We run parcel hubs for the national postal service and are tendering for linear slide modules that push and lift totes between conveyors. The motors come under a separate contract.

1. We need 400 a year. Later orders will ask for other strokes, without new tooling.
2. Each carries 50 kg lying flat or 30 kg upright, at up to 1.6 m/s and 13 m/s². The load's centre lies up to 120 mm above the carriage, over its middle.
3. Working stroke is at least 220 mm between end signals.
4. Peak thrust is 1,000 N, possible in every stroke, both ways. The carriage bears 3,300 N at rest.
5. Positions repeat within ±0.1 mm.
6. Our motor has an 80 mm square flange, 70 mm pilot, four screws M6 on a 90 mm circle and a 19 mm shaft 35 mm long. It gives 5.4 Nm peak and runs at 3,000 rpm.
7. Room is 920 mm long and 140 mm wide, motor included, cables not. The motor flange may lie up to 220 mm above the mounting plate; the space above is free. Side guards lift off for service.
8. The carriage top lies at most 100 mm above the plate. Tools fix by four M6 on 64 x 44 mm and two 6 mm dowels 62 mm apart.
9. Our frames hold equipment with M6 slot nuts, DIN 508 size 8.
10. Both ends and home signal at 24 V through one five-pin M8 plug.
11. After an end signal at full speed, with the motor braking, it stops without metal contact.
12. It works in cardboard dust at 5 to 40 °C.
13. One fitter changes the drive's wearing parts in place, using catalogue spares.
14. Mass is at most 14 kg without motor.
15. Target price is €1,400. The maker is a machine shop with €10,000 for tooling and one fitter per unit.

# The design

**What one stroke asks**

The carriage should weigh about 2 kg, so 52 kg moves. Flat, that takes 52 × 13 = 676 N. Upright, 32 × (9.8 + 13) = 730 N. The 1,000 N peak governs, and because it can come in every stroke, it counts as a working load. Reaching 1.6 m/s takes 1.6² / (2 × 13) = 98 mm, so 220 mm is just long enough to use full speed.

**Getting 1,000 N from 5.4 Nm**

| Drive | At the brief's limits | Result |
|---|---|---|
| Ball screw | 1.6 m/s at 3,000 rpm needs 32 mm lead; 1,000 N then takes 5.7 Nm at 90 % | Exceeds the motor |
| Rack, motor on carriage | Motor adds to the 50 kg, and its cable moves | Rejected |
| Belt, motor direct | 5.4 Nm / 25.5 mm = 212 N | Too weak |
| Belt with 5:1 planetary gearbox | 5.4 × 5 × 0.97 = 26.2 Nm, or 1,027 N | Chosen |

A 16-tooth AT10 pulley moves 160 mm a turn, so 1.6 m/s is 600 rpm at the pulley and 3,000 rpm at the motor. The belt is 32 mm wide with steel cords. Its eight teeth in mesh are rated at 1,420 N at this speed.

**Why the gearbox stands up**

A horizontal pulley shaft would send gearbox and motor out sideways, past the 140 mm limit. Laying the 116 mm stack of adapters and gearbox beyond the 829 mm axis gives 945 mm, over the limit before the motor is added. An upright shaft uses the free space above. The belt then runs on edge, with the guide between its two runs.

**A low body, with the slide off centre**

Two rails would resist side tilt better, but they add a second rail, more blocks and an alignment job. The €1,400 target and the centred load favour one size-15 rail with two blocks 120 mm apart. The load's centre is 172 mm above the belt, so 50 × 13 × 0.172 = 112 Nm puts 930 N on each block. With the weight that is about 1,180 N. The full 1,000 N, pushed at that height, makes it 1,680 N, just over the 1,650 N from the resting load.

The body is 108 x 66 mm. The strip and carriage lie 10 mm towards the near side. If the slide were centred, the switch magnets' posts would run into the far wall. Collars and housings stand 0.5 mm clear of the plate, so only the body bears on it. Its lower side slots take the DIN 508 nuts.

The carriage load passes through a steel bridge under the sealing strip. Each ear carries 825 N at about 10 mm from a section of 14 x 5.5 mm: 117 MPa.

**Holding and tightening the belt**

Both belt ends lie in one toothed clamp on the far run, seven teeth each. Pretension is 1,100 N per run, more than the thrust, so the slack run stays tight. Two M6 screws pull the idler's yoke, and two set screws lock it.

**The drive shaft as a cartridge**

Pulley and bearings are pressed together on the bench and lowered into the housing. At the working thrust, the pull on the shaft is at most 2 × 1,100 + 1,000 = 3,200 N. Midway between bearings 50.5 mm apart that is 40 Nm. Taking the keyed 22 mm seat as 18.5 mm round gives 65 MPa in bending.

A jaw coupling joins shaft and gearbox. At 40 °C it needs 26.2 × 1.2 = 31 Nm, against 60 Nm rated. Its hubs must be ordered short to fit under the gearbox.

**Dust, stops and signals**

A stainless strip 40 x 0.15 mm closes the body's top opening. Acetal ramps lift it 7 mm over the bridge, and guides lower it again. Bending it to 66 mm radius costs 193,000 × 0.15 / 132 = 219 MPa.

End signals come 40 mm before the bumpers. The moving load holds 67 J, or about 73 J with the rotating parts. Gearbox losses help braking: 1,093 N over 40 mm removes about 44 J. The bumper takes the rest within 7 mm, while the plate still has 7.5 mm to the collar.

Magnets travel on the carriage and the three switches stay in the body, so no cable moves. Their leads run along the side slot to the M8 plug in the drive collar.

**Making 400 a year**

The tooling money pays for one extrusion die, which serves every stroke. Dies for each housing would exceed it, so those are milled. Aluminium keeps the blocks light enough for the mass limit.

| Piece | Material | Process and what it asks |
|---|---|---|
| Body | 6063-T6 | Extruded closed; top opened and rail seat milled together |
| Collars, housings, end plates, adapters | 6061-T6 | Milled; paired bores in one set-up |
| Seat, yoke, belt clamp, backing plates, carriage plate | 6061-T6 | Milled |
| Magnet posts | 6061-T6 | Turned |
| Side covers, junction lid | 5052-H32 | Laser cut flat |
| Drive shaft, idler axle | C45 | Turned, seats ground |
| Bridge | C45 | Milled |
| Idler and ring spacers | 11SMnPb30 | Turned |
| Nut strip | S235 | Sawn, drilled, tapped |
| Strip clamps | Stainless 303 | Milled |
| Ramps, guides | Acetal | Milled |
| Wipers | Felt | Cut |

Gearbox, coupling, pulleys, belt, bearings, rail, blocks, strip, bumpers and switches are bought.

**Building it and changing the belt**

The magnet strips, nut strip and rail go in first, then the slide from the end, the collars, the idler, the drive cartridge and, over its coupling, the gearbox adapter. The belt is threaded next, then tensioned. Bridge, strip and carriage plate follow. The gearbox drops into the upper coupling hub, whose screw is tightened through a hole in the adapter. A threaded plug then closes the hole.

A new belt needs only side covers, end plates, plugs and any upright load removed. Its clamp screws are reached through plugged holes in the far wall.

**Check against the brief**

Items 8, 9 and 13 await your answers.

1. Other strokes: met; body, rail, nut strip, magnet strips, belt and sealing strip are cut to length. Volume: not shown; the machining hours for 400 must be set against the maker's capacity.
2. Payload, speed and acceleration: met by calculation, 730 N at most, plus about 60 N for the rotating parts, of 1,027 N before drag; upright, the motor needs a brake. It holds only through motor, gearbox and belt, so an M8 x 40 screw of class 12.9 must lock the carriage before anyone frees one of them or reaches beneath. The screw comes in the box; the model has its holes. It goes through a plugged hole in the far wall into the belt clamp, finger-tight, as more would pull the slide sideways. There 32 × 9.8 = 314 N at 31 mm bends its 6.5 mm core with about 360 MPa, a third of its yield strength. It fits at one place in the stroke only; if the drive fails elsewhere, the load must be slung first. Threading a new belt moves the carriage, so the load must come off before the screw is drawn.
3. Stroke: met, 250 mm between end signals.
4. Thrust: to be tested. The gearbox is specified as 97 % efficient, for 5.4 × 5 × 0.97 / 0.0255 = 1,027 N at the belt, under 3 % spare. Guide, seal and belt drag come off this and must stay under 27 N. At 95 % the belt would get 1,007 N, and drag would exceed the 7 N spare. If thrust falls short, you would have to supply a stronger motor, as more reduction needs over 3,000 rpm. Resting load: 1,650 N per block, and 1,680 N at full thrust, to be tested.
5. Repeatability: to be tested. Gearbox backlash of 8 arcmin alone is 0.06 mm at the belt; the gearbox's specification must still set that limit.
6. Motor interface: met, 80 mm square, 70 mm pilot, four M6 on 90 mm, 19 mm bore ending 35.5 mm below the flange. A longer shaft would need a spacer.
7. Room: met, 829 mm long, 125 mm wide over plug and screw heads, flange at 195 mm. The mating cable plug should be angled.
8. Carriage: met, top at 89 mm with the required pattern. A load may overhang the plate by less than 30 mm at the drive end, where the gearbox stands, so a centred one over 260 mm long would hit it. How long are your totes along the stroke? For longer ones the body must grow, within the 91 mm left, and the drive-end bumper must stand further in.
9. Frame nuts: met in size, but the collars close the slots' ends to plain nuts. Would you use the rhombic form, which turns in through the slot's mouth?
10. Signals: three switches share one five-pin plug; the magnets' field at the switches is to be tested.
11. Overrun: to be tested, with the drive's delay, which uses 1.6 mm of the 40 mm per millisecond. To make up for it, each end signal can move (250 − 220) / 2 = 15 mm inwards. Full braking puts 5.4 × 5 / 0.97 = 27.8 Nm on the gearbox, so it is specified for 30 Nm; 26 Nm would fall short. If the motor doesn't brake, a case the brief leaves out, the bumper is too small and the plate hits the collar. Your side guards must be on whenever it runs.
12. Dust and temperature: to be tested. A threaded plug closes the adapter's hole to the coupling screw. Left open, it would let dust in, and fingertips could reach the hub that turns 14 mm inside.
13. Service: missed in part. The belt can be changed in place, but the drive bearings are pressed on their shaft, which must go to a bench. The short coupling hubs are a special order. The maker must stock the cartridge, idler wheel and hubs ready to fit; would you accept these instead of catalogue spares?
14. Mass: met, 11.9 kg by adding up the pieces.
15. Price: not costed; quotes and shop hours must be added up against the €1,400 before release. One rail, one die and bought drive parts serve it.

Two weak spots remain. The belt pulls 28 mm to one side of the rail, which twists the slide with 28 Nm at full thrust, or 240 N sideways on each block; the repeatability test must include it. And a single rail is poor at carrying loads set off to the side, so any such load must be calculated first.

design.py (build123d, millimetres) builds the pieces and their assembly, and ends with product, the parts list, where each made piece names the folder of its shop programs. Its other words: bodies: what moves as one, the first standing still; joins: how the copies of a body hold; joints: a tree, each at 0 in the pose drawn; stops: copies that meet at the end of a range; couples: gears, screws, belts and cables; cables: drawn only; order: each copy with the way it comes from, and how far; show: about six seconds of the product at work; bends: pressed aside as the other moves; in_place: wound, tied or threaded where it sits; carries: the load of its use; yearly: how many are made in a year; spec: the ratings, loads, sizes and flows of such a product; tools: tool points with their payload; unit: two parts of one bought reducer or screw. Part 1 of 3:

FILE: design.py
"""Belt-driven rodless linear axis with an upright 5:1 planetary gearbox, sold without its motor."""

import math
from functools import cache
from typing import NamedTuple

from build123d import *


# ---------------------------------------------------------------- layout
BODY_L, BODY_W, BODY_H = 545, 108, 66
GUIDE_Y = -10  # strip and carriage
RAIL_Y = -8
DRIVE_Y = -5  # pulleys, housings and gearbox
BELT_Z = 37
GEAR_X = -72.5
CENTRES = 695  # pulley to pulley
IDLER_X = GEAR_X + CENTRES
CARRIAGE_X = 212.5
RELIEF = 0.5  # collars and housings stand clear of the body's mounting face
EDGE, BREAK = 0.5, 0.3  # chamfers: outer edges and lead-ins; small rings
SLIP = 0.02  # clearance of pilots and slip fits
SHAFT_TIGHT, BORE_TIGHT = 0.012, 0.02  # m5 and N7, for the bearing rings that turn under their load
STACK_PLAY = 0.3  # along a stack of bearings, spacers and pulley

# ---------------------------------------------------------------- body
WALL = 4
BODY_R = 3
SLOT_W, FIXING_Z, SLOT_Z = 8, 10, 51  # the lower T-slots fix the axis, the upper ones take switches
FIXING_LIP, FIXING_ROOM, FIXING_DEPTH = 4.5, 14.5, 11.5
SLOT_LIP, SLOT_ROOM, SLOT_DEPTH, SLOT_BACK = 2, 12, 6, 3
MARK_Z, MARK_DEPTH = (3, 41), 0.8
OPENING = 26
PORT_Y, PORT_Z, PORT_BOSS = (37.5, 42), (7, 60), 5.5
LOCATOR_Y, LOCATOR_BOSS = 29.5, 4.5  # the collars' dowels, beside the lower ports
SERVICE_D = 9  # plugged holes in the far wall, for the belt clamp's screws, for greasing and for the M8 screw that locks the carriage
PAD_W, PAD_H, SHOULDER_H = 22, 10, 2.5  # rail seat and its datum shoulder
NUT_W, NUT_T, NUT_Z, NUT_PLAY, NUT_NECK = 10, 5, 2.5, 0.5, 5
BAND_W, BAND_T, BAND_Y, BAND_PLAY, BAND_DEPTH = 4, 1.5, 17, 0.4, 1.7  # magnet strips

# ---------------------------------------------------------------- guide: EGR15U rail, EGH15CA blocks
RAIL_L, RAIL_W, RAIL_H, RAIL_PITCH, RAIL_SCREWS = 540, 15, 12.5, 60, 9
RAIL_SINK_D, RAIL_SINK = 7.5, 5.3
BLOCK_L, BLOCK_STEEL, BLOCK_W, BLOCK_H, BLOCK_CLEAR = 56.8, 39.8, 34, 24, 4.5
BLOCK_HOLES, BLOCK_THREAD, BLOCK_X, BLOCK_PLAY = 26, 6, 60, 0.04
NIPPLE_W, NIPPLE_OUT, NIPPLE_STUD, NIPPLE_DOWN = 6, 6.6, 4, 5.5  # elbows on the blocks' inner ends look at the far wall
GREASE_X, GREASE_Z, GREASE_D = BLOCK_X - BLOCK_L / 2 - NIPPLE_OUT, PAD_H + BLOCK_H - NIPPLE_DOWN, 7  # the way of a 6 mm needle nozzle

# ---------------------------------------------------------------- belt AT10 x 32 and its pulleys
BELT_PITCH, BELT_W, BELT_BACK = 10, 32, 2
TOOTH_H, TOOTH_TIP, TOOTH_FLANK = 2.5, 5, 25
PULLEY_TEETH, PULLEY_D, PULLEY_W = 16, 49.1, 34
GROOVE_PLAY, LAND_ROUND = 0.1, 0.6  # the belt's teeth seat on the grooves' floors
LEAD = PULLEY_TEETH * BELT_PITCH
LAND_R = PULLEY_D / 2
TIP_R, BACK_R = LAND_R - TOOTH_H, LAND_R + BELT_BACK
FLANGE_D, FLANGE_BORE, FLANGE_T, FLANGE_FLARE = 54, 38, 1, 0.4

# ---------------------------------------------------------------- collars and strip clamps
COLLAR_L, COLLAR_W, COLLAR_TOP, COLLAR_R = 30, 110, 76, 2.5
NOTCH_L, NOTCH_W, NOTCH_R = 18, 54, 6.5
RUN_Y, RUN_W, WINDOW_H, WINDOW_R = 25, 14, 38, 6.5  # a slot for each run of the belt
PORT_SUNK = 14
BUMPER_D, BUMPER_L, BUMPER_STUD, BUMPER_Z = 30, 25, 12, 45  # it takes 30 J in 7 mm, before the carriage plate meets the collar
BUMPER_ROOM, BUMPER_SUNK = 36, 15
DOWEL_D, DOWEL_L, DOWEL_Y = 5, 12, 22
KEEPER_L, KEEPER_W, KEEPER_T, KEEPER_Y = 17, 53, 4, 22.5

# ---------------------------------------------------------------- housings
HOUSING_W, COVER_T, COVER_PITCH, COVER_EDGE = 98, 6, 75, 0.8
CORE_W = HOUSING_W - 2 * COVER_T
IDLER_L, IDLER_H, IDLER_END_T = 105, 2 * (BELT_Z - RELIEF), 15
IDLER_SCREW_Z, IDLER_COVER_Z, END_SCREW_Y, END_SUNK = 6.5, 7.5, 36, 7
TENSION_Z, TENSION_SINK_D, TENSION_SUNK = 28, 14, 9
CHEEK_T, CHEEK_FLOOR, CHEEK_WALL, TRACK_R = 16.5, 3, 11, 4.5
CHEEK_SCREW_Y, CHEEK_SCREW_Z = 10.5, 11
DRIVE_L, DRIVE_TOP, DRIVE_END_T = 92, 79, 12
DRIVE_H = DRIVE_TOP - RELIEF
DRIVE_SCREW_Z = 12
DRIVE_END_SCREW_Z = 5.5
JAW_Z, DRIVE_WALL, WINDOW_W = (17.5, 56.5), 13, 62  # the room for the pulley
WALL_SCREW_Y, WALL_SCREW_Z = 37.5, 12
END_SKIN, END_RECESS_SIZE = 4, (80, 34, 9)  # inside the end plates
DRIVE_FRONT = -COLLAR_L - GEAR_X
DRIVE_BACK = DRIVE_FRONT - DRIVE_L

# ---------------------------------------------------------------- idler
B6002 = (15, 32, 9, 20.4)  # bore, outside, width, inner ring's outside
IDLER_SUNK, IDLER_SHOULDER = 2.5, 29  # the bearings in their pulley
IDLER_STACK = PULLEY_W - 2 * IDLER_SUNK
YOKE_W, YOKE_PLAY, YOKE_NOSE, YOKE_THROAT, YOKE_BACK, YOKE_R = 40, 0.3, 14, 35, 46, 6.5
YOKE_H = IDLER_H - 2 * CHEEK_FLOOR - YOKE_PLAY
YOKE_GAP = IDLER_H - 2 * CHEEK_T
TENSION_THREAD = 21  # in the yoke itself; 5 mm of take-up, of which 1100 N in each run of the belt (55 Hz on the near one) uses 0.6
LOCK_X, LOCK_Z, LOCK_L = 58, 10, 20  # set screws under the near cover lock the yoke once the belt is tight
AXLE_L = YOKE_H - 0.4
IDLER_SPACER = (B6002[0] + 0.2, 20, (YOKE_GAP - IDLER_STACK - STACK_PLAY) / 2)  # bore, outside, length
RING_SPACER = (*IDLER_SPACER[:2], IDLER_STACK - 2 * B6002[2])

# ---------------------------------------------------------------- drive shaft and coupling
# Shaft, pulley and bearings are pressed together on the bench, and go into the housing from above as one cartridge.
B6004, B6006 = (20, 42, 12, 27), (30, 55, 13, 38.2)
SNAP_D, SNAP_T, SNAP_DOWN = 60.7, 1.1, 2.1  # the ISO 464 snap ring of the upper bearing, and how far it lies under that bearing's face
PULLEY_BORE, PULLEY_TIGHT = 22, 0.04  # H7/s6: the fit alone carries 60 Nm or more
DRIVE_SPACER = (B6004[0] + 0.1, 28, 2)
HEAD_D, HEAD_T = 35, 2  # the shaft's collar, between pulley and upper bearing
PULLEY_Z = (BELT_Z - PULLEY_W / 2, BELT_Z + PULLEY_W / 2)
BEARING_Z = (PULLEY_Z[0] - DRIVE_SPACER[2] - B6004[2], PULLEY_Z[1] + HEAD_T)
SUMP_D, SUMP_DEPTH, END_PLAY = 37, 2.5, 0.4  # under the lower bearing; over the upper one's snap ring
STUB_D, STUB_L, STUB_KEY_Z = 16, 17, 8.5
PULLEY_KEY = (6, 28, 3.5, 2.8)  # DIN 6885 A: width, length, depth in the shaft, depth in the hub
STUB_KEY = (5, 14, 3, 2.3)
COUPLING_D, COUPLING_L, COUPLING_HUB_L, JAW_FLANGE, SLIT = 55, 50, 16, 3.5, 1.5  # size 24, with short stepped hubs
COUPLING_CLEAR = 0.2  # over the upper bearing
COUPLING_Z = BEARING_Z[1] + B6006[2] + COUPLING_CLEAR
JAWS, JAW_L, JAW_BORE, SPIDER_T, SPIDER_PRESS = 4, 16, 28, 14, 0.3  # the spider's arms are so many degrees wider, a side, than their gaps
PINCH_D, PINCH_Y, PINCH_Z, PINCH_SEAT = 42, -13.5, 6.5, 6  # each hub's clamp carries the torque by friction; its key backs it up

# ---------------------------------------------------------------- gearbox and its adapters
FOOT_L, FOOT_W, FOOT_T = 85, 72, 16
FOOT_SCREW_X, FOOT_SCREW_Y, FOOT_SUNK = 35, 20, 2
NECK_D, ADAPTER_H = 66, 45
CHAMBER_D, CHAMBER_TOP = 57, 29  # the room for the coupling's jaws, open below; the tie screws' threads lie over it
SPIGOT_D, REGISTER_DEPTH = 62, 14  # the spigot and its recess in the drive housing
SPIGOT_H = DRIVE_TOP - (BEARING_Z[1] + B6006[2] - SNAP_DOWN + END_PLAY)  # it stands over the snap ring and keeps the cartridge down
KEY_HOLE_Z, KEY_HOLE_DEPTH, KEY_HOLE_THREAD, KEY_PLUG_SUNK = 35.5, 20, 12, 1.5  # the way to the upper hub's screw; the thread ends before its plug can touch the hub
GEARBOX_W, GEARBOX_CORNER, OUTPUT_H, RING_H = 68, 4, 15, 20
NOSE_D, NOSE_L, INPUT_D, INPUT_L, TIE_PCD, TIE_SEAT = 46, 4, 44, 12, 56, 15
GEAR_MODULE, PRESSURE_ANGLE, SUN_TEETH, PLANET_TEETH, RING_TEETH, PLANETS = 0.6, 20, 18, 27, 72, 3
GEAR_Z, GEAR_W, RING_GEAR_D, PIN_D, NEEDLE_D, NEEDLES = 19.5, 10, 49, 6, 1.5, 14
B6903, B6805 = (17, 30, 7, 21.2), (25, 37, 7, 28.8)
OUTPUT_BEARING_Z, INPUT_BEARING_Z, HUB_Z, SEAL_W = (-0.5, 7.5), 38, 33.5, 3
ORBIT = GEAR_MODULE * (SUN_TEETH + PLANET_TEETH) / 2
RATIO = 1 + RING_TEETH / SUN_TEETH
CARRIER_TURN = 90  # as it stands, the coupling's upper screw faces the key's hole in the adapter
MOTOR_W, MOTOR_CORNER, MOTOR_H = 80, 3.5, 36
MOTOR_PILOT, MOTOR_PILOT_DEPTH, MOTOR_PCD, MOTOR_SHAFT_D, MOTOR_SHAFT_L = 70, 4, 90, 19, 35  # 80 mm servo flange; the shaft is 35 long at most
MOTOR_STEP_D, MOTOR_STEP_DEPTH = 67, 6
ACCESS_D, ACCESS_X, ACCESS_Z = 12, -14, 23
ACCESS_SUNK, ACCESS_PLUG_L, ACCESS_THREAD = 3, 10, 16  # the plug keeps fingers from the turning hub
HUB_D, HUB_H = 39, 14
GEARBOX_Z = DRIVE_TOP + ADAPTER_H
MOTOR_Z = GEARBOX_Z + OUTPUT_H + RING_H

# ---------------------------------------------------------------- carriage
PLATE_L, PLATE_W, PLATE_H, PLATE_R = 200, 74, 22, 1.5
PLATE_Z = BODY_H + 1
PLATE_SCREW_X, PLATE_SCREW_Y, PLATE_SINK_D, PLATE_SUNK = 50, 26, 12, 7
LOAD_X, LOAD_Y, ROW_X, ROW_Y = 32, 22, 15, 31
SEAT_Z = PAD_H + BLOCK_H
SEAT_L, SEAT_BASE, NECK_W, STEP, ANVIL_L, FLANK_R = 195, 9.5, 23, 7, 9.5, 6.5
KEEL_H, RIB_T, BLOCK_ROOM, NOZZLE_WAY = 4, 2, (20, 91), 11  # both blocks are pushed against one rib, their datum
SEAT_H = PLATE_Z - SEAT_Z
SEAT_NEAR, DATUM_Y = RAIL_Y - GUIDE_Y - BLOCK_W / 2, RAIL_Y - GUIDE_Y + BLOCK_W / 2
SEAT_FAR = DATUM_Y + RIB_T
BRIDGE_L, BRIDGE_W, BRIDGE_T, WAIST, EAR_L, EAR_H, BRIDGE_R = 112, 64, 5.5, 30, 13, 10, 4.5
BRIDGE_SCREW_X, BRIDGE_DOWEL_X, BRIDGE_DOWEL_DEPTH = (20, 45), 33, 7

# ---------------------------------------------------------------- belt clamp, on the far run
CLAMP_TEETH, BELT_GAP, CLAMP_H = 7, 60, 38  # teeth of each end; between the ends
GROOVE_W, GROOVE_FLANK = 4.8, 30  # the belt's teeth are wedged into the grooves
CLAMP_L = BELT_GAP + 2 * CLAMP_TEETH * BELT_PITCH
CLAMP_T = DRIVE_Y + TIP_R - GUIDE_Y - SEAT_FAR
CLAMP_FIX_X, CLAMP_DOWEL_X = 6, 15
CLAMP_SCREW_X = (45, 75)  # through holes punched in two of the belt's teeth
BACKING_L, BACKING_T, CHANNEL_W, CHANNEL_DEPTH = 80, 10.5, BELT_W + 0.6, TOOTH_H + BELT_BACK - 0.2  # it squeezes the belt
BACKING_X, MOUTH = (CLAMP_L - BACKING_L) / 2, CHANNEL_DEPTH + 1.5  # the chamfer leads the belt's end in
BOSS_T = CLAMP_T + CHANNEL_DEPTH  # the belt's ends butt on the clamp's middle
POST_D, POST_L, POST_X, POST_Z, POST_FLOOR, POST_BORE, MAGNET_D, MAGNET_T = 10, 17, 12, 49, 4.5, 7.4, 8, 8  # 14 mT at the switches

# ---------------------------------------------------------------- sealing strip and its way through the carriage
STRIP_W = 40
STRIP_T, STRIP_PLAY = 0.15, 0.8
LIFT, LIFT_ANGLE, LIFT_R, CREST = 7, 18, 66, 51  # 220 MPa in the strip, 5 N on each ramp and guide
SLOPE = math.radians(LIFT_ANGLE)
KNEE = CREST + LIFT_R * math.tan(SLOPE / 2)
HEEL = KNEE + LIFT / math.tan(SLOPE)
RAMP_X, RAMP_W, RAMP_SCREW, RAMP_GRIP, RAMP_FIRST = (56.5, 86.5), 22, (81.5, 5.5), 2.5, 6  # the screws lie beyond where the strip bears
SHOE_X, SHOE_W, SHOE_SCREW, SHOE_GRIP, SHOE_PLAY, SHOE_ANGLE = (77, 94), 44, (86, 12), 5, 0.4, 13
WIPER_T, WIPER_W, WIPER_PRESS = 3, 40, 0.25
TUNNEL_DEPTH, POCKET_R, POCKET_ROOM, EAR_PLAY = 7.5, 3.5, 4, 0.2
ROOF_L = BRIDGE_L - 2 * (EAR_L + POCKET_ROOM)
TAPE_L, TAPE_T = ROOF_L - 2, 0.25  # on the tunnel's roof, where the strip bows up

# ---------------------------------------------------------------- travel and switches
STOP_X = BUMPER_L - BUMPER_SUNK + SEAT_L / 2
TRAVEL = (STOP_X - CARRIAGE_X, BODY_L - STOP_X - CARRIAGE_X)
# The limits are set for 50 kg at 1.6 m/s: of its 73 J the drive brakes 44 away and the bumper takes the rest.
# They slide outward for less: to 5 mm from the bumpers at 1 m/s. The two magnets hold the signal for 54 mm.
SWITCH_REACH, OVERRUN, HOME = 15, 40, 75  # a switch trips so far from a magnet; the limits, so far before the bumpers
TRIP = POST_X + SWITCH_REACH
SWITCH_X = [CARRIAGE_X + x for x in (TRAVEL[0] + OVERRUN - TRIP, TRAVEL[0] + HOME, TRAVEL[1] - OVERRUN + TRIP)]  # limit, home, limit
SWITCH_L, SWITCH_T, WING_X, WING_L, WING_W, LEAD_D = 26, 3.4, 8, 5, 10.4, 2.2  # in the far side's upper slot
ENTRY_X, ENTRY_D = (155, 155, 400), 12  # where each switch's wings pass the slot's lips
PLUG_X, PLUG_Z, PLUG_PITCH, PLUG_THREAD, PLUG_L = -COLLAR_L / 2, 35, 1, 8, 12  # in the drive collar's far side
BOX_W, BOX_H, BOX_DEPTH, DUCT_W, DUCT_Z, DUCT_DEPTH = 22, 25, 14, 6.5, (42, 55.5), 14
LID_W, LID_H, LID_T, LID_SCREW = 27, 43, 3, (7, 16.5)

# ---------------------------------------------------------------- screws
PITCH = {3: 0.5, 4: 0.7, 5: 0.8, 6: 1, 8: 1.25, 12: 1.5}  # M12 is the fine thread of the access plug
CLEARANCE = {3: 3.4, 4: 4.5, 5: 5.5, 6: 6.6}
COUNTERBORE = {3: 6, 4: 8, 5: 9.5, 6: 11}
CAP_HEAD = {3: (5.5, 2.5), 4: (7, 3), 5: (8.5, 4), 6: (10, 5)}  # ISO 4762: head, key
BUTTON_HEAD = {3: (5.7, 1.65, 2), 5: (9.5, 2.75, 3)}  # ISO 7380: head, height, key
FLAT_HEAD = {5: (11.2, 3)}  # ISO 10642: head, key
WASHER_T = 1.6
DRILL_POINT = 118
CENTRE_D, CENTRE_ANGLE = 3, 60

EAST, WEST, NORTH, SOUTH, UP, DOWN = (1, 0, 0), (-1, 0, 0), (0, 1, 0), (0, -1, 0), (0, 0, 1), (0, 0, -1)
BOTH = (-1, 1)
STANDING = (Align.CENTER, Align.CENTER, Align.MIN)
HANGING = (Align.CENTER, Align.CENTER, Align.MAX)


# ================================================================ outlines: corners as (u, v, radius)
def corners(outline):
    """For each corner: where its arc begins, its middle and where it ends."""
    points = [Vector(u, v) for u, v, _ in outline]
    for k, (_, _, radius) in enumerate(outline):
        here = points[k]
        back, on = (points[k - 1] - here).normalized(), (points[(k + 1) % len(points)] - here).normalized()
        half = math.radians(back.get_angle(on)) / 2
        leg = radius / math.tan(half)
        middle = here + (back + on).normalized() * (radius / math.sin(half) - radius) if radius else here
        yield here + back * leg, middle, here + on * leg


class Outline(BaseSketchObject):
    def __init__(self, outline, mode=Mode.ADD):
        turns, edges = list(corners(outline)), []
        for (start, middle, end), (following, _, _) in zip(turns, turns[1:] + turns[:1]):
            if (end - start).length > 1e-6:
                edges.append(Edge.make_three_point_arc(start, middle, end))
            if (following - end).length > 1e-6:
                edges.append(Edge.make_line(end, following))
        face = Face(Wire(edges))
        super().__init__(face if face.normal_at().Z > 0 else -face, mode=mode)


def span(u0, u1, v0, v1, radius=0):
    return [(u0, v0, radius), (u1, v0, radius), (u1, v1, radius), (u0, v1, radius)]


def about(u, v, wide, high, radius=0):
    return span(u - wide / 2, u + wide / 2, v - high / 2, v + high / 2, radius)


def cropped(u0, u1, v0, v1, cut):
    """A rectangle with chamfered corners."""
    return [(u, v, 0) for u, v in ((u0 + cut, v0), (u1 - cut, v0), (u1, v0 + cut), (u1, v1 - cut), (u1 - cut, v1), (u0 + cut, v1), (u0, v1 - cut), (u0, v0 + cut))]


def square(side, cut):
    return cropped(-side / 2, side / 2, -side / 2, side / 2, cut)


def flipped(outline):
    return [(-u, v, r) for u, v, r in reversed(outline)]


def polar(radius, degrees):
    return radius * math.cos(math.radians(degrees)), radius * math.sin(math.radians(degrees))


def circle_of(count, diameter, z, first=0):
    return [(*polar(diameter / 2, first + 360 * k / count), z) for k in range(count)]


def four(x, y, z):
    return [(i * x, j * y, z) for i in BOTH for j in BOTH]


def turned(profile):
    """The section through corners (radius, z), to be revolved about Z."""
    with BuildSketch(Plane.XZ) as section:
        Outline([(r, z, 0) for r, z in profile])
    return section.sketch


def sleeve(bore, outside, length, edge=BREAK):
    """The profile of a ring with four broken edges."""
    return [(r, h) for r, h, _ in cropped(bore / 2, outside / 2, 0, length, edge)]


def centre_hole(z, inward=-1):
    return [(0, z), (CENTRE_D / 2, z), (0, z + inward * CENTRE_D / 2 / math.tan(math.radians(CENTRE_ANGLE / 2)))]


def ends(part, axis):
    """The outer edges of the two faces at the ends of an axis."""
    faces = part.faces().filter_by(Plane((0, 0, 0), z_dir=axis.direction)).group_by(axis)
    return [edge for face in faces[0] + faces[-1] for edge in face.outer_wire().edges()]


# ================================================================ hole tables
class Holes(NamedTuple):
    points: list
    way: tuple
    d: float
    depth: float
    through: bool = False
    thread: int = 0
    thread_depth: float = 0
    reamed_depth: float = 0
    sink_d: float = 0
    sunk: float = 0
    conical: bool = False


def tapped(m, points, way, engaged):
    thread_depth = engaged + 1.5 * PITCH[m] + 0.1
    return Holes(points, way, m - PITCH[m], thread_depth + 2 * PITCH[m], thread=m, thread_depth=thread_depth)


def tapped_through(m, points, way, length):
    return Holes(points, way, m - PITCH[m], length, True, m, length)


def cleared(m, points, way, length, sunk=0, sink_d=None):
    return Holes(points, way, CLEARANCE[m], length, True, sink_d=(sink_d or COUNTERBORE[m]) if sunk else 0, sunk=sunk)


def countersunk(m, points, way, length):
    return Holes(points, way, CLEARANCE[m], length, True, sink_d=FLAT_HEAD[m][0], conical=True)


def before_reaming(d):
    return 0.2 if d <= 13 else 0.5


def reamed(d, points, way, depth, through=False):
    return Holes(points, way, d, depth if through else depth + 1, through, reamed_depth=depth)


class Drilled(BasePartObject):
    """Cuts the holes of a table."""

    def __init__(self, *table):
        cutters = []
        for h in table:
            r, profile = h.d / 2, [(0, 0)]
            if h.conical:
                profile += [(h.sink_d / 2, 0), (r, h.sink_d / 2 - r)]
            elif h.sunk:
                profile += [(h.sink_d / 2, 0), (h.sink_d / 2, h.sunk), (r, h.sunk)]
            elif h.thread:
                profile += [(h.thread / 2, 0), (h.thread / 2, h.thread_depth)] + [(r, h.thread_depth)] * (h.thread_depth < h.depth)
            elif 0 < h.reamed_depth < h.depth:
                r -= before_reaming(h.d) / 2
                profile += [(h.d / 2, 0), (h.d / 2, h.reamed_depth), (r, h.reamed_depth)]
            else:
                profile += [(r, 0)]
            if h.thread_depth < h.depth:
                profile += [(r, h.depth)]
            profile += [(0, h.depth + (0 if h.through else r / math.tan(math.radians(DRILL_POINT / 2))))]
            cutter = Solid.revolve(Face(Wire.make_polygon([(a, 0, b) for a, b in profile])), 360, Axis.Z)
            cutters += [cutter.moved(Plane(point, z_dir=h.way).location) for point in h.points]
        super().__init__(Part(cutters), mode=Mode.SUBTRACT)


# ================================================================ body
def t_slot(z, lip, room, depth):
    face = BODY_W / 2
    half = [(face, SLOT_W / 2, 0.6), (face - lip, SLOT_W / 2, 0.4), (face - lip, room / 2, 0.4), (face - depth, room / 2, 0.6)]
    return [(y, z - h, r) for y, h, r in half] + [(y, z + h, r) for y, h, r in reversed(half)]


def body_outside():
    face = BODY_W / 2
    low, high = [[(face, z - MARK_DEPTH, 0), (face - MARK_DEPTH, z, 0), (face, z + MARK_DEPTH, 0)] for z in MARK_Z]
    side = [(face, 0, 1), *low, *t_slot(FIXING_Z, FIXING_LIP, FIXING_ROOM, FIXING_DEPTH), *high, *t_slot(SLOT_Z, SLOT_LIP, SLOT_ROOM, SLOT_DEPTH), (face, BODY_H, BODY_R)]
    grooves = []
    for y in (GUIDE_Y + BAND_Y, GUIDE_Y - BAND_Y):
        half = (BAND_W + BAND_PLAY) / 2
        grooves += [(y + half, BODY_H, 0), (y + half, BODY_H - BAND_DEPTH, 0), (y - half, BODY_H - BAND_DEPTH, 0), (y - half, BODY_H, 0)]
    return side + grooves + flipped(side)


def body_inside(stock=0):
    """The cavity; stock is what the extrusion carries on the rail seat and its shoulder."""
    foot, ledge = LOCATOR_Y - LOCATOR_BOSS, PORT_Z[0] + PORT_BOSS
    fixing, over = BODY_W / 2 - FIXING_DEPTH - SLOT_BACK, FIXING_Z + FIXING_ROOM / 2 + SLOT_BACK
    back, under = BODY_W / 2 - SLOT_DEPTH - SLOT_BACK, SLOT_Z - SLOT_ROOM / 2 - SLOT_BACK
    wall, boss, high = BODY_W / 2 - WALL, PORT_Y[1] - PORT_BOSS, PORT_Z[1] - PORT_BOSS
    side = [(foot, WALL, 2), (foot, ledge, 5), (fixing, ledge, 2), (fixing, over, 3), (wall, over, 2), (wall, under, 2), (back, under, 2), (back, high, 2), (boss, high, 5),
            (boss, BODY_H - WALL, 2)]
    seat, room, top = PAD_H + stock, (NUT_W + NUT_PLAY) / 2, NUT_Z + NUT_T
    pad = [(-PAD_W / 2, WALL, 2), (-PAD_W / 2, seat, 1), (-NUT_NECK / 2, seat, 0), (-NUT_NECK / 2, top, 0), (-room, top, 0), (-room, NUT_Z - NUT_PLAY, 0.4),
           (room, NUT_Z - NUT_PLAY, 0.4), (room, top, 0), (NUT_NECK / 2, top, 0), (NUT_NECK / 2, seat, 0), (RAIL_W / 2 - stock, seat, 0),
           (RAIL_W / 2 - stock, PAD_H + SHOULDER_H, 0), (PAD_W / 2, PAD_H + SHOULDER_H, 1), (PAD_W / 2, WALL, 2)]
    return side + flipped(side) + [(RAIL_Y + y, z, r) for y, z, r in pad]


PORTS = [(j * y, z) for j in BOTH for y, z in zip(PORT_Y, PORT_Z)]
PORT_D = 6 - PITCH[6]
LOCATORS = [(j * LOCATOR_Y, PORT_Z[0]) for j in BOTH]
PORT_THREADS = [tapped(6, [(x, y, z) for y, z in PORTS], way, 14) for x, way in ((0, EAST), (BODY_L, WEST))]
LOCATOR_DEPTH = DOWEL_L / 2 + 1
LOCATOR_HOLES = [Holes([(x, y, z) for y, z in LOCATORS], way, DOWEL_D, LOCATOR_DEPTH, reamed_depth=LOCATOR_DEPTH) for x, way in ((0, EAST), (BODY_L, WEST))]
SWITCH_ENTRIES = Holes([(x, BODY_W / 2, SLOT_Z) for x in sorted(set(ENTRY_X))], SOUTH, ENTRY_D, SLOT_LIP + 0.2)
SERVICE_AT = [(x, BELT_Z) for x in CLAMP_SCREW_X] + [(GREASE_X, GREASE_Z)]
SERVICE_HOLES = Holes([*[(CARRIAGE_X + i * x, BODY_W / 2, z) for i in BOTH for x, z in SERVICE_AT], (CARRIAGE_X, BODY_W / 2, GREASE_Z)], SOUTH, SERVICE_D, WALL + 1, True)


def make_body():
    with BuildPart() as body:
        with BuildSketch(Plane.YZ):
            Outline(body_outside())
            Outline(body_inside(), mode=Mode.SUBTRACT)
            Outline(about(GUIDE_Y, BODY_H, OPENING, 3 * WALL), mode=Mode.SUBTRACT)
            with Locations(*PORTS):
                Circle(PORT_D / 2, mode=Mode.SUBTRACT)
        extrude(amount=BODY_L)
        Drilled(*PORT_THREADS, *LOCATOR_HOLES, SWITCH_ENTRIES, SERVICE_HOLES)
    return body.part


RAIL_X = [(k - (RAIL_SCREWS - 1) / 2) * RAIL_PITCH for k in range(RAIL_SCREWS)]
NUT_HOLES = tapped_through(4, [(x, 0, NUT_T) for x in RAIL_X], DOWN, NUT_T)
RAIL_HOLES = cleared(4, [(x, 0, RAIL_H) for x in RAIL_X], DOWN, RAIL_H, RAIL_SINK, RAIL_SINK_D)


def make_nut_strip():
    with BuildPart() as strip:
        Box(RAIL_L, NUT_W, NUT_T, align=STANDING)
        Drilled(NUT_HOLES)
    return strip.part


# ================================================================ collars
COLLAR_OUTLINE = span(-COLLAR_W / 2, COLLAR_W / 2, RELIEF, COLLAR_TOP, COLLAR_R)
BELT_SLOTS = [about(DRIVE_Y + j * RUN_Y, BELT_Z, RUN_W, WINDOW_H, WINDOW_R) for j in BOTH]
NOTCH = about(0, GUIDE_Y, 2 * NOTCH_L, NOTCH_W, NOTCH_R)
CHEEK_ROWS = (RELIEF + CHEEK_SCREW_Z, RELIEF + IDLER_H - CHEEK_SCREW_Z)
WALL_SCREWS = [(j * WALL_SCREW_Y, BELT_Z + k * WALL_SCREW_Z) for j in BOTH for k in BOTH]


def collar_holes(side):
    """side: 1 at the idler end, -1 at the drive end."""
    face, inward = side * COLLAR_L, (-side, 0, 0)
    if side > 0:
        housing = tapped(6, [(face, DRIVE_Y + j * CHEEK_SCREW_Y, z) for j in BOTH for z in CHEEK_ROWS], inward, 9)
    else:
        housing = tapped(5, [(face, DRIVE_Y + y, z) for y, z in WALL_SCREWS], inward, 12)
    return dict(
        ports=cleared(6, [(face, y, z) for y, z in PORTS], inward, COLLAR_L, PORT_SUNK),
        housing=housing,
        dowels=reamed(DOWEL_D, [(face, DRIVE_Y + j * DOWEL_Y, z) for z in CHEEK_ROWS[: 2 if side > 0 else 1] for j in BOTH], inward, DOWEL_L / 2),
        locators=reamed(DOWEL_D, [(0, y, z) for y, z in LOCATORS], (side, 0, 0), DOWEL_L / 2),
        bumper=tapped_through(8, [(side * BUMPER_SUNK, RAIL_Y, BUMPER_Z)], (side, 0, 0), COLLAR_L - BUMPER_SUNK),
        keeper=tapped(3, [(side * NOTCH_L / 2, GUIDE_Y + j * KEEPER_Y, BODY_H) for j in BOTH], DOWN, 6),
    )


@cache
def collar_blank():
    with BuildPart() as collar:
        with BuildSketch(Plane.YZ):
            Outline(COLLAR_OUTLINE)
            for slot in BELT_SLOTS:
                Outline(slot, mode=Mode.SUBTRACT)
        extrude(amount=COLLAR_L)
        chamfer(ends(collar, Axis.X), EDGE)
        with BuildSketch(Plane.YZ):
            with Locations((RAIL_Y, BUMPER_Z)):
                Circle(BUMPER_ROOM / 2)
        extrude(amount=BUMPER_SUNK, mode=Mode.SUBTRACT)
        with BuildSketch(Plane.XY.offset(BODY_H)):
            Outline(NOTCH)
        extrude(amount=COLLAR_TOP - BODY_H, mode=Mode.SUBTRACT)
    return collar.part


def make_idler_collar():
    with BuildPart() as collar:
        add(collar_blank())
        Drilled(*collar_holes(1).values())
    return collar.part


DUCT = span(BODY_W / 2 - 1 - DUCT_W, BODY_W / 2 - 1, *DUCT_Z, 3)
JUNCTION_BOX = about(PLUG_X, PLUG_Z, BOX_W, BOX_H, 4.5)
LID_OUTLINE = about(0, 0, LID_W, LID_H, 2)
LID_HOLES = cleared(3, [(i * LID_SCREW[0], i * LID_SCREW[1], LID_T) for i in BOTH], DOWN, LID_T)
LID_THREADS = tapped(3, [(PLUG_X + x, COLLAR_W / 2, PLUG_Z - y) for x, y, _ in LID_HOLES.points], SOUTH, 7)
PLUG_HOLE = Holes([(0, 0, LID_T)], DOWN, 8.3, LID_T, True)


def make_drive_collar():
    with BuildPart() as collar:
        add(collar_blank())
        mirror(about=Plane.YZ, mode=Mode.REPLACE)
        with BuildSketch(Plane.YZ):  # the switches' leads come out of the upper slot and down into the box
            Outline(DUCT)
        extrude(amount=-DUCT_DEPTH, mode=Mode.SUBTRACT)
        with BuildSketch(Plane.XZ.offset(-COLLAR_W / 2)):
            Outline(JUNCTION_BOX)
        extrude(amount=BOX_DEPTH, mode=Mode.SUBTRACT)
        Drilled(*collar_holes(-1).values(), LID_THREADS)
    return collar.part


KEEPER_OUTLINE = [(-KEEPER_L / 2, -KEEPER_W / 2, 1), (KEEPER_L / 2, -KEEPER_W / 2, NOTCH_R), (KEEPER_L / 2, KEEPER_W / 2, NOTCH_R), (-KEEPER_L / 2, KEEPER_W / 2, 1)]
KEEPER_HOLES = cleared(3, [(0, j * KEEPER_Y, KEEPER_T) for j in BOTH], DOWN, KEEPER_T)


def make_strip_clamp():
    with BuildPart() as keeper:
        with BuildSketch():
            Outline(KEEPER_OUTLINE)
        extrude(amount=KEEPER_T)
        chamfer(keeper.edges().group_by(Axis.Z)[-1], EDGE)
        Drilled(KEEPER_HOLES)
    return keeper.part


# ================================================================ idler end
COVER_ENGAGED = 8
CHEEK_OUTLINE = cropped(0, IDLER_L, -CORE_W / 2, CORE_W / 2, EDGE)
TRACK = span(CHEEK_WALL, IDLER_L + 2 * TRACK_R, -(YOKE_W + YOKE_PLAY) / 2, (YOKE_W + YOKE_PLAY) / 2, TRACK_R)
CHEEK_HOLES = dict(
    collar=cleared(6, [(0, j * CHEEK_SCREW_Y, CHEEK_SCREW_Z) for j in BOTH], EAST, CHEEK_WALL),
    dowels=reamed(DOWEL_D, [(0, j * DOWEL_Y, CHEEK_SCREW_Z) for j in BOTH], EAST, DOWEL_L / 2 + 1),
    end=tapped(5, [(IDLER_L, j * END_SCREW_Y, IDLER_SCREW_Z) for j in BOTH], WEST, 8),
    near=tapped(5, [((IDLER_L + i * COVER_PITCH) / 2, -CORE_W / 2, IDLER_COVER_Z) for i in BOTH], NORTH, COVER_ENGAGED),
    far=tapped(5, [((IDLER_L + i * COVER_PITCH) / 2, CORE_W / 2, IDLER_COVER_Z) for i in BOTH], SOUTH, COVER_ENGAGED),
    near_lock=tapped_through(6, [(LOCK_X, -CORE_W / 2, LOCK_Z)], NORTH, (CORE_W - YOKE_W) / 2),  # on both sides, as the upper cheek is turned over
    far_lock=tapped_through(6, [(LOCK_X, CORE_W / 2, LOCK_Z)], SOUTH, (CORE_W - YOKE_W) / 2),
)


def make_idler_cheek():
    with BuildPart() as cheek:
        with BuildSketch():
            Outline(CHEEK_OUTLINE)
        extrude(amount=CHEEK_T)
        chamfer(cheek.edges().group_by(Axis.Z)[0], EDGE)
        with BuildSketch(Plane.XY.offset(CHEEK_FLOOR)):
            Outline(TRACK)
        extrude(amount=CHEEK_T, mode=Mode.SUBTRACT)
        Drilled(*CHEEK_HOLES.values())
    return cheek.part


END_RECESS = about(0, 0, *END_RECESS_SIZE)


def end_outline(height):
    return about(0, 0, HOUSING_W, height, 1)


def end_plate(height, thickness, table):
    with BuildPart() as plate:
        with BuildSketch(Plane.YZ):
            Outline(end_outline(height))
        extrude(amount=thickness)
        chamfer(ends(plate, Axis.X), EDGE)
        with BuildSketch(Plane.YZ):
            Outline(END_RECESS)
        extrude(amount=thickness - END_SKIN, mode=Mode.SUBTRACT)
        Drilled(*table.values())
    return plate.part


IDLER_END_HOLES = dict(
    corners=cleared(5, [(IDLER_END_T, j * END_SCREW_Y, k * (IDLER_H / 2 - IDLER_SCREW_Z)) for j in BOTH for k in BOTH], WEST, IDLER_END_T, END_SUNK),
    tension=cleared(6, [(IDLER_END_T, 0, k * TENSION_Z) for k in BOTH], WEST, IDLER_END_T, TENSION_SUNK, TENSION_SINK_D),
)
DRIVE_END_HOLES = dict(
    corners=cleared(4, [(DRIVE_END_T, j * END_SCREW_Y, k * (DRIVE_H / 2 - DRIVE_END_SCREW_Z)) for j in BOTH for k in BOTH], WEST, DRIVE_END_T, END_SUNK),
)


def make_idler_end_plate():
    return end_plate(IDLER_H, IDLER_END_T, IDLER_END_HOLES)


def make_drive_end_plate():
    return end_plate(DRIVE_H, DRIVE_END_T, DRIVE_END_HOLES)


IDLER_COVER = about(0, 0, IDLER_L - 0.4, IDLER_H - 0.4, 1)
DRIVE_COVER = about(0, 0, DRIVE_L - 0.4, DRIVE_H - 0.4, 1)
IDLER_COVER_HOLES = cleared(5, four(COVER_PITCH / 2, IDLER_H / 2 - IDLER_COVER_Z, COVER_T), DOWN, COVER_T)
DRIVE_COVER_HOLES = cleared(5, four(COVER_PITCH / 2, DRIVE_H / 2 - DRIVE_SCREW_Z, COVER_T), DOWN, COVER_T)


def cover(outline, thickness, *table, edge=0):
    with BuildPart() as plate:
        with BuildSketch():
            Outline(outline)
        extrude(amount=thickness)
        if edge:
            chamfer(plate.edges().group_by(Axis.Z)[-1], edge)
        Drilled(*table)
    return plate.part


def make_idler_cover():
    return cover(IDLER_COVER, COVER_T, IDLER_COVER_HOLES, edge=COVER_EDGE)


def make_drive_cover():
    return cover(DRIVE_COVER, COVER_T, DRIVE_COVER_HOLES, edge=COVER_EDGE)


def make_junction_lid():
    return cover(LID_OUTLINE, LID_T, LID_HOLES, PLUG_HOLE)


YOKE_OUTLINE = cropped(-YOKE_NOSE, YOKE_BACK, -YOKE_H / 2, YOKE_H / 2, 1)
YOKE_MOUTH = span(-YOKE_NOSE - 2 * YOKE_R, YOKE_THROAT, -YOKE_GAP / 2, YOKE_GAP / 2, YOKE_R)
YOKE_ARM = (YOKE_H - YOKE_GAP) / 2
YOKE_HOLES = dict(
    axle=reamed(B6002[0], [(0, 0, YOKE_H / 2)], DOWN, YOKE_H, True),
    tension=tapped(6, [(YOKE_BACK, 0, k * TENSION_Z) for k in BOTH], WEST, TENSION_THREAD),
    set_screw=tapped_through(4, [(-YOKE_NOSE, 0, (YOKE_GAP + YOKE_ARM) / 2)], EAST, YOKE_NOSE),
)


def make_tension_yoke():
    with BuildPart() as yoke:
        with BuildSketch(Plane.XZ):
            Outline(YOKE_OUTLINE)
            Outline(YOKE_MOUTH, mode=Mode.SUBTRACT)
        extrude(amount=YOKE_W / 2, both=True)
        for holes in YOKE_HOLES.values():
            Drilled(holes)
    return yoke.part


def revolved(profile):
    with BuildPart() as piece:
        revolve(turned(profile), Axis.Z)
    return piece.part


AXLE_D = B6002[0] - SLIP / 2


def make_idler_axle():
    with BuildPart() as axle:
        Cylinder(AXLE_D / 2, AXLE_L, align=STANDING)
        chamfer(axle.edges().filter_by(GeomType.CIRCLE), EDGE)
        revolve(turned(centre_hole(AXLE_L)), Axis.Z, mode=Mode.SUBTRACT)
    return axle.part


def make_idler_spacer():
    return revolved(sleeve(*IDLER_SPACER))


def make_ring_spacer():
    return revolved(sleeve(*RING_SPACER))


# ================================================================ drive end
DRIVE_OUTLINE = cropped(DRIVE_BACK, DRIVE_FRONT, -CORE_W / 2, CORE_W / 2, EDGE)
LOWER_SEAT, UPPER_SEAT = B6004[1] + SLIP, B6006[1] + SLIP
REGISTER_D, REGISTER_Z = SPIGOT_D + SLIP, DRIVE_TOP - REGISTER_DEPTH
DRIVE_MIDDLE = (DRIVE_BACK + DRIVE_FRONT) / 2
DRIVE_WINDOW = about(0, BELT_Z, WINDOW_W, WINDOW_H, WINDOW_R)
DRIVE_COVER_SCREWS = [(DRIVE_MIDDLE + i * COVER_PITCH / 2, z) for i in BOTH for z in (RELIEF + DRIVE_SCREW_Z, DRIVE_TOP - DRIVE_SCREW_Z)]
DRIVE_HOLES = dict(
    foot=tapped(6, four(FOOT_SCREW_X, FOOT_SCREW_Y, DRIVE_TOP), DOWN, 11),
    collar=cleared(5, [(DRIVE_FRONT, y, z) for y, z in WALL_SCREWS], WEST, DRIVE_WALL),
    dowels=reamed(DOWEL_D, [(DRIVE_FRONT, j * DOWEL_Y, CHEEK_ROWS[0]) for j in BOTH], WEST, DOWEL_L / 2 + 1),
    end=tapped(4, [(DRIVE_BACK, j * END_SCREW_Y, z) for j in BOTH for z in (RELIEF + DRIVE_END_SCREW_Z, DRIVE_TOP - DRIVE_END_SCREW_Z)], EAST, 7),
    near=tapped(5, [(x, -CORE_W / 2, z) for x, z in DRIVE_COVER_SCREWS], NORTH, COVER_ENGAGED),
    far=tapped(5, [(x, CORE_W / 2, z) for x, z in DRIVE_COVER_SCREWS], SOUTH, COVER_ENGAGED),
)


def make_drive_housing():
    lower, upper, register, floor = LOWER_SEAT / 2, UPPER_SEAT / 2, REGISTER_D / 2, BEARING_Z[0]
    bore = [(0, floor - SUMP_DEPTH), (SUMP_D / 2, floor - SUMP_DEPTH), (SUMP_D / 2, floor), (lower, floor), (lower, JAW_Z[0] - EDGE), (lower + EDGE, JAW_Z[0]),
            (upper, JAW_Z[1]), (upper, REGISTER_Z - EDGE), (upper + EDGE, REGISTER_Z),
            (register, REGISTER_Z), (register, DRIVE_TOP - EDGE), (register + EDGE, DRIVE_TOP), (0, DRIVE_TOP)]
    with BuildPart() as housing:
        with BuildSketch(Plane.XY.offset(RELIEF)):
            Outline(DRIVE_OUTLINE)
        extrude(amount=DRIVE_H)
        chamfer(housing.edges().group_by(Axis.Z)[-1], EDGE)
        with BuildSketch(Plane.XZ):
            Outline(span(DRIVE_BACK, DRIVE_FRONT - DRIVE_WALL, *JAW_Z))
        extrude(amount=CORE_W / 2, both=True, mode=Mode.SUBTRACT)
        with BuildSketch(Plane.YZ.offset(DRIVE_FRONT)):
            Outline(DRIVE_WINDOW)
        extrude(amount=-DRIVE_WALL, mode=Mode.SUBTRACT)
        revolve(turned(bore), Axis.Z, mode=Mode.SUBTRACT)
        Drilled(*DRIVE_HOLES.values())
    return housing.part


STUB_R = (STUB_D - SLIP) / 2
SHAFT_FOOT, SHAFT_TOP = BEARING_Z[0], COUPLING_Z + STUB_L
# Each seat is a step larger than the one outside it, so nothing is pressed over another's seat: radius, outer end, shoulder.
LOWER_STEPS = [((B6004[0] + SHAFT_TIGHT) / 2, SHAFT_FOOT, PULLEY_Z[0]), ((PULLEY_BORE + PULLEY_TIGHT) / 2, *PULLEY_Z)]
UPPER_STEPS = [(STUB_R, SHAFT_TOP, COUPLING_Z), ((B6006[0] + SHAFT_TIGHT) / 2, COUPLING_Z, BEARING_Z[1])]
SHAFT_KEYS = [(PULLEY_KEY, PULLEY_BORE / 2, BELT_Z), (STUB_KEY, STUB_D / 2, COUPLING_Z + STUB_KEY_Z)]


def stepped(steps, stock=0):
    """One end of the drive shaft, up to its collar; stock is left for grinding."""
    profile = []
    for radius, end, shoulder in steps:
        profile += [(radius - EDGE, end), (radius + stock, end + math.copysign(EDGE + stock, shoulder - end)), (radius + stock, shoulder)]
    return profile + [(HEAD_D / 2, shoulder)]


def keyseat(key, radius, z):
    """The plane of a keyseat's floor, on +X, its length along Z."""
    return Plane((radius - key[2], 0, z), x_dir=UP, z_dir=EAST)


def make_drive_shaft():
    with BuildPart() as shaft:
        revolve(turned([(0, SHAFT_FOOT), *stepped(LOWER_STEPS), *stepped(UPPER_STEPS)[::-1], (0, SHAFT_TOP)]), Axis.Z)
        revolve(turned(centre_hole(SHAFT_TOP)), Axis.Z, mode=Mode.SUBTRACT)
        revolve(turned(centre_hole(SHAFT_FOOT, 1)), Axis.Z, mode=Mode.SUBTRACT)
        for key, radius, z in SHAFT_KEYS:
            with BuildSketch(keyseat(key, radius, z)):
                SlotOverall(key[1], key[0])
            extrude(amount=key[0], mode=Mode.SUBTRACT)
    return shaft.part


FOOT_OUTLINE = about(0, 0, FOOT_L, FOOT_W, 1)
ADAPTER_HOLES = dict(
    foot=cleared(6, four(FOOT_SCREW_X, FOOT_SCREW_Y, FOOT_T), DOWN, FOOT_T, FOOT_SUNK),
    ties=tapped(5, circle_of(4, TIE_PCD, ADAPTER_H), DOWN, 10),
    key=Holes([(NECK_D / 2, PINCH_Y, KEY_HOLE_Z)], WEST, ACCESS_D - PITCH[ACCESS_D], KEY_HOLE_DEPTH, True, ACCESS_D, KEY_HOLE_THREAD),
)
SPIGOT_R = SPIGOT_D / 2 - SLIP


def make_gearbox_adapter():
    with BuildPart() as adapter:
        with BuildSketch():
            Outline(FOOT_OUTLINE)
        extrude(amount=FOOT_T)
        chamfer(adapter.edges().group_by(Axis.Z)[-1], EDGE)
        Cylinder(NECK_D / 2, ADAPTER_H, align=STANDING)
        Cylinder(SPIGOT_R, SPIGOT_H, align=HANGING)
        Cylinder(NOSE_D / 2, 3 * ADAPTER_H, mode=Mode.SUBTRACT)
        with Locations((0, 0, CHAMBER_TOP)):
            Cylinder(CHAMBER_D / 2, CHAMBER_TOP + SPIGOT_H, align=HANGING, mode=Mode.SUBTRACT)
        levels = adapter.edges().filter_by(GeomType.CIRCLE).group_by(Axis.Z)
        chamfer(levels[0] + levels[-1], EDGE)
        Drilled(*ADAPTER_HOLES.values())
    return adapter.part


MOTOR_OUTLINE = square(MOTOR_W, MOTOR_CORNER)
PILOT_FLOOR, MOTOR_FLOOR = MOTOR_H - MOTOR_PILOT_DEPTH, MOTOR_H - MOTOR_STEP_DEPTH
MOTOR_HOLES = dict(
    motor=tapped(6, circle_of(4, MOTOR_PCD, MOTOR_H, 45), DOWN, 12),
    ties=cleared(5, circle_of(4, TIE_PCD, MOTOR_FLOOR), DOWN, MOTOR_FLOOR, MOTOR_FLOOR - TIE_SEAT),
    access=Holes([(ACCESS_X, -MOTOR_W / 2, ACCESS_Z)], NORTH, ACCESS_D - PITCH[ACCESS_D], MOTOR_W / 2 - 8, thread=ACCESS_D, thread_depth=ACCESS_THREAD),
)


def make_motor_adapter():
    with BuildPart() as adapter:
        with BuildSketch():
            Outline(MOTOR_OUTLINE)
        extrude(amount=MOTOR_H)
        with Locations((0, 0, MOTOR_H)):
            CounterBoreHole(INPUT_D / 2, MOTOR_PILOT / 2, MOTOR_PILOT_DEPTH)
            Cylinder(MOTOR_STEP_D / 2, MOTOR_STEP_DEPTH, align=HANGING, mode=Mode.SUBTRACT)
        levels = adapter.edges().group_by(Axis.Z)
        chamfer(levels[0] + levels[-1], EDGE)
        Drilled(*MOTOR_HOLES.values())
    return adapter.part


# ================================================================ carriage
SEAT_OUTLINE = span(-SEAT_L / 2, SEAT_L / 2, SEAT_NEAR, SEAT_FAR, 1)

SEAT_FLANKS = [span(ANVIL_L - SEAT_L / 2, SEAT_L / 2 - ANVIL_L, *sorted((j * NECK_W / 2, j * (NECK_W / 2 + 3 * FLANK_R))), FLANK_R) for j in BOTH]
BLOCK_POCKET = span(*BLOCK_ROOM, SEAT_NEAR - 2 * POCKET_R, DATUM_Y, POCKET_R)
NOZZLE_POCKET = span(BLOCK_ROOM[0], BLOCK_ROOM[0] + NOZZLE_WAY, 0, SEAT_FAR + 2 * POCKET_R, POCKET_R)
SEAT_POCKETS = [side(pocket) for pocket in (BLOCK_POCKET, NOZZLE_POCKET) for side in (list, flipped)]
BLOCK_SCREWS = [(i * BLOCK_X + x, RAIL_Y - GUIDE_Y + y) for i in BOTH for x, y, _ in four(BLOCK_HOLES / 2, BLOCK_HOLES / 2, 0)]
BRIDGE_SCREWS = [i * x for i in BOTH for x in BRIDGE_SCREW_X]
SEAT_HOLES = dict(
    blocks=cleared(4, [(x, y, SEAT_H) for x, y in BLOCK_SCREWS], DOWN, SEAT_H, SEAT_H - SEAT_BASE),
    bridge=tapped(5, [(x, 0, SEAT_H) for x in BRIDGE_SCREWS], DOWN, 10.5),
    dowels=reamed(DOWEL_D, [(i * BRIDGE_DOWEL_X, 0, SEAT_H) for i in BOTH], DOWN, BRIDGE_DOWEL_DEPTH),
    ramps=tapped(3, four(*RAMP_SCREW, SEAT_H - STEP), DOWN, 7.5),
    clamp=tapped(5, [(i * CLAMP_FIX_X, SEAT_FAR, BELT_Z - SEAT_Z) for i in BOTH], SOUTH, 10),
    clamp_dowels=reamed(DOWEL_D, [(i * CLAMP_DOWEL_X, SEAT_FAR, BELT_Z - SEAT_Z) for i in BOTH], SOUTH, DOWEL_L / 2),
)


def make_seat():
    with BuildPart() as seat:
        with BuildSketch(Plane.XY.offset(-KEEL_H)):
            Outline(SEAT_OUTLINE)
        extrude(amount=KEEL_H + SEAT_H - STEP)
        Box(BRIDGE_L, NECK_W, SEAT_H, align=STANDING)
        with BuildSketch(Plane.XY.offset(SEAT_BASE)):  # the ends stay whole, as anvils for the bumpers
            for flank in SEAT_FLANKS:
                Outline(flank)
        extrude(amount=SEAT_H, mode=Mode.SUBTRACT)
        with BuildSketch():
            for pocket in SEAT_POCKETS:
                Outline(pocket)
        extrude(amount=-KEEL_H, mode=Mode.SUBTRACT)
        Drilled(*SEAT_HOLES.values())
    return seat.part


TUNNEL_W = STRIP_W + 2 * STRIP_PLAY
BRIDGE_HALF = [(BRIDGE_L / 2 - EAR_L, -WAIST / 2, BRIDGE_R), (BRIDGE_L / 2 - EAR_L, -BRIDGE_W / 2, 1), (BRIDGE_L / 2, -BRIDGE_W / 2, 1),
               (BRIDGE_L / 2, BRIDGE_W / 2, 1), (BRIDGE_L / 2 - EAR_L, BRIDGE_W / 2, 1), (BRIDGE_L / 2 - EAR_L, WAIST / 2, BRIDGE_R)]
BRIDGE_OUTLINE = BRIDGE_HALF + flipped(BRIDGE_HALF)
BRIDGE_HOLES = dict(
    seat=countersunk(5, [(x, 0, BRIDGE_T) for x in BRIDGE_SCREWS], DOWN, BRIDGE_T),
    dowels=reamed(DOWEL_D, [(i * BRIDGE_DOWEL_X, 0, BRIDGE_T) for i in BOTH], DOWN, BRIDGE_T, True),
    plate=tapped_through(6, four(PLATE_SCREW_X, PLATE_SCREW_Y, EAR_H), DOWN, EAR_H),
)


def make_bridge():
    with BuildPart() as bridge:
        with BuildSketch():
            Outline(BRIDGE_OUTLINE)
        extrude(amount=EAR_H)
        with Locations((0, 0, BRIDGE_T)):  # the strip runs between the ears
            Box(2 * BRIDGE_L, TUNNEL_W, EAR_H, align=STANDING, mode=Mode.SUBTRACT)
        Drilled(*BRIDGE_HOLES.values())
    return bridge.part


PLATE_OUTLINE = about(0, 0, PLATE_L, PLATE_W, PLATE_R)
PLATE_INSIDE = SHOE_X[1] + WIPER_T
EAR_POCKET = span(ROOF_L / 2, BRIDGE_L / 2 + POCKET_ROOM, -(BRIDGE_W + EAR_PLAY) / 2, (BRIDGE_W + EAR_PLAY) / 2, POCKET_R)
END_POCKET = span(PLATE_SCREW_X, PLATE_INSIDE, -SHOE_W / 2 - POCKET_ROOM, SHOE_W / 2 + POCKET_ROOM, POCKET_R)
PLATE_POCKETS = [(side(pocket), EAR_H) for pocket in (EAR_POCKET, END_POCKET) for side in (list, flipped)] + [(about(0, 0, BRIDGE_L, TUNNEL_W, POCKET_R), TUNNEL_DEPTH)]
PLATE_HOLES = dict(
    bridge=cleared(6, four(PLATE_SCREW_X, PLATE_SCREW_Y, PLATE_H), DOWN, PLATE_H - EAR_H, PLATE_SUNK, PLATE_SINK_D),
    load=tapped(6, four(LOAD_X, LOAD_Y, PLATE_H), DOWN, 8),
    rows=tapped(6, four(ROW_X, ROW_Y, PLATE_H), DOWN, 12),
    dowels=reamed(6, [(0, j * ROW_Y, PLATE_H) for j in BOTH], DOWN, 10),
    shoes=tapped(3, four(*SHOE_SCREW, EAR_H), UP, 7),
)


def make_carriage_plate():
    with BuildPart() as plate:
        with BuildSketch():
            Outline(PLATE_OUTLINE)
        extrude(amount=PLATE_H)
        chamfer(ends(plate, Axis.Z), EDGE)
        for pocket, depth in PLATE_POCKETS:
            with BuildSketch():
                Outline(pocket)
            extrude(amount=depth, mode=Mode.SUBTRACT)
        Drilled(*PLATE_HOLES.values())
    return plate.part


CLAMP_OUTLINE = about(0, 0, CLAMP_L, CLAMP_H, 0.5)
BACKING_OUTLINE = about(0, 0, BACKING_L, CLAMP_H, 0.5)
GROOVE_X = [i * (BELT_GAP / 2 + (k + 0.5) * BELT_PITCH) for i in BOTH for k in range(CLAMP_TEETH)]
CLAMP_HOLES = dict(
    seat=cleared(5, [(i * CLAMP_FIX_X, 0, BOSS_T) for i in BOTH], DOWN, BOSS_T),
    dowels=reamed(DOWEL_D, [(i * CLAMP_DOWEL_X, 0, BOSS_T) for i in BOTH], DOWN, BOSS_T, True),
    posts=tapped_through(4, [(i * POST_X, BELT_Z - POST_Z, BOSS_T) for i in BOTH], DOWN, BOSS_T),
    tails=tapped_through(4, [(i * GREASE_X, 0, BOSS_T) for i in BOTH], DOWN, BOSS_T),
    grease=Holes([(i * GREASE_X, BELT_Z - GREASE_Z, BOSS_T) for i in BOTH], DOWN, GREASE_D, BOSS_T, True),
    lock=tapped_through(8, [(0, BELT_Z - GREASE_Z, BOSS_T)], DOWN, BOSS_T),  # for the M8 x 40 screw from the box, which locks the carriage to the far wall
    belt=tapped_through(4, [(i * x, 0, CLAMP_T) for i in BOTH for x in CLAMP_SCREW_X], DOWN, CLAMP_T),
)
BACKING_HOLES = dict(  # the tail screw, four turns slack, keeps the plate while the belt's end is pushed in under it
    tail=cleared(4, [(GREASE_X - BACKING_X, 0, BACKING_T)], DOWN, BACKING_T),
    belt=cleared(4, [(x - BACKING_X, 0, BACKING_T) for x in CLAMP_SCREW_X], DOWN, BACKING_T),
    grease=Holes([(GREASE_X - BACKING_X, j * (BELT_Z - GREASE_Z), BACKING_T) for j in BOTH], DOWN, GREASE_D, BACKING_T, True),
)


def tooth_form(tip, height, flank=TOOTH_FLANK):
    """An AT10 tooth or its groove, on its tip."""
    root = tip / 2 + height * math.tan(math.radians(flank))
    return [(-tip / 2, 0, 0), (tip / 2, 0, 0), (root, height, 0), (-root, height, 0)]


def make_toothed_clamp():
    with BuildPart() as clamp:
        with BuildSketch():
            Outline(CLAMP_OUTLINE)
        extrude(amount=CLAMP_T)
        Box(CLAMP_L, BELT_W, CLAMP_T + TOOTH_H, align=STANDING)
        with BuildSketch(Plane.XZ):
            with Locations(*[(x, CLAMP_T) for x in GROOVE_X]):
                Outline(tooth_form(GROOVE_W, TOOTH_H, GROOVE_FLANK))
        extrude(amount=BELT_W / 2, both=True, mode=Mode.SUBTRACT)
        Box(BELT_GAP, BELT_W, BOSS_T, align=STANDING)
        Drilled(*CLAMP_HOLES.values())
    return clamp.part


def make_backing_plate():
    with BuildPart() as backing:
        with BuildSketch():
            Outline(BACKING_OUTLINE)
        extrude(amount=BACKING_T)
        Box(BACKING_L, CHANNEL_W, CHANNEL_DEPTH, align=STANDING, mode=Mode.SUBTRACT)
        with BuildSketch(Plane.XZ):
            Outline([(BACKING_L / 2 - MOUTH, 0, 0), (BACKING_L / 2, 0, 0), (BACKING_L / 2, MOUTH, 0)])
        extrude(amount=CLAMP_H / 2, both=True, mode=Mode.SUBTRACT)
        Drilled(*BACKING_HOLES.values())
    return backing.part


POST_RECESS = MAGNET_D + 0.1


def make_magnet_post():
    with BuildPart() as post:
        Cylinder(POST_D / 2, POST_L, align=STANDING)
        with Locations((0, 0, POST_L)):
            CounterBoreHole(CLEARANCE[4] / 2, POST_BORE / 2, POST_L - POST_FLOOR)
            Cylinder(POST_RECESS / 2, MAGNET_T, align=HANGING, mode=Mode.SUBTRACT)
    return post.part
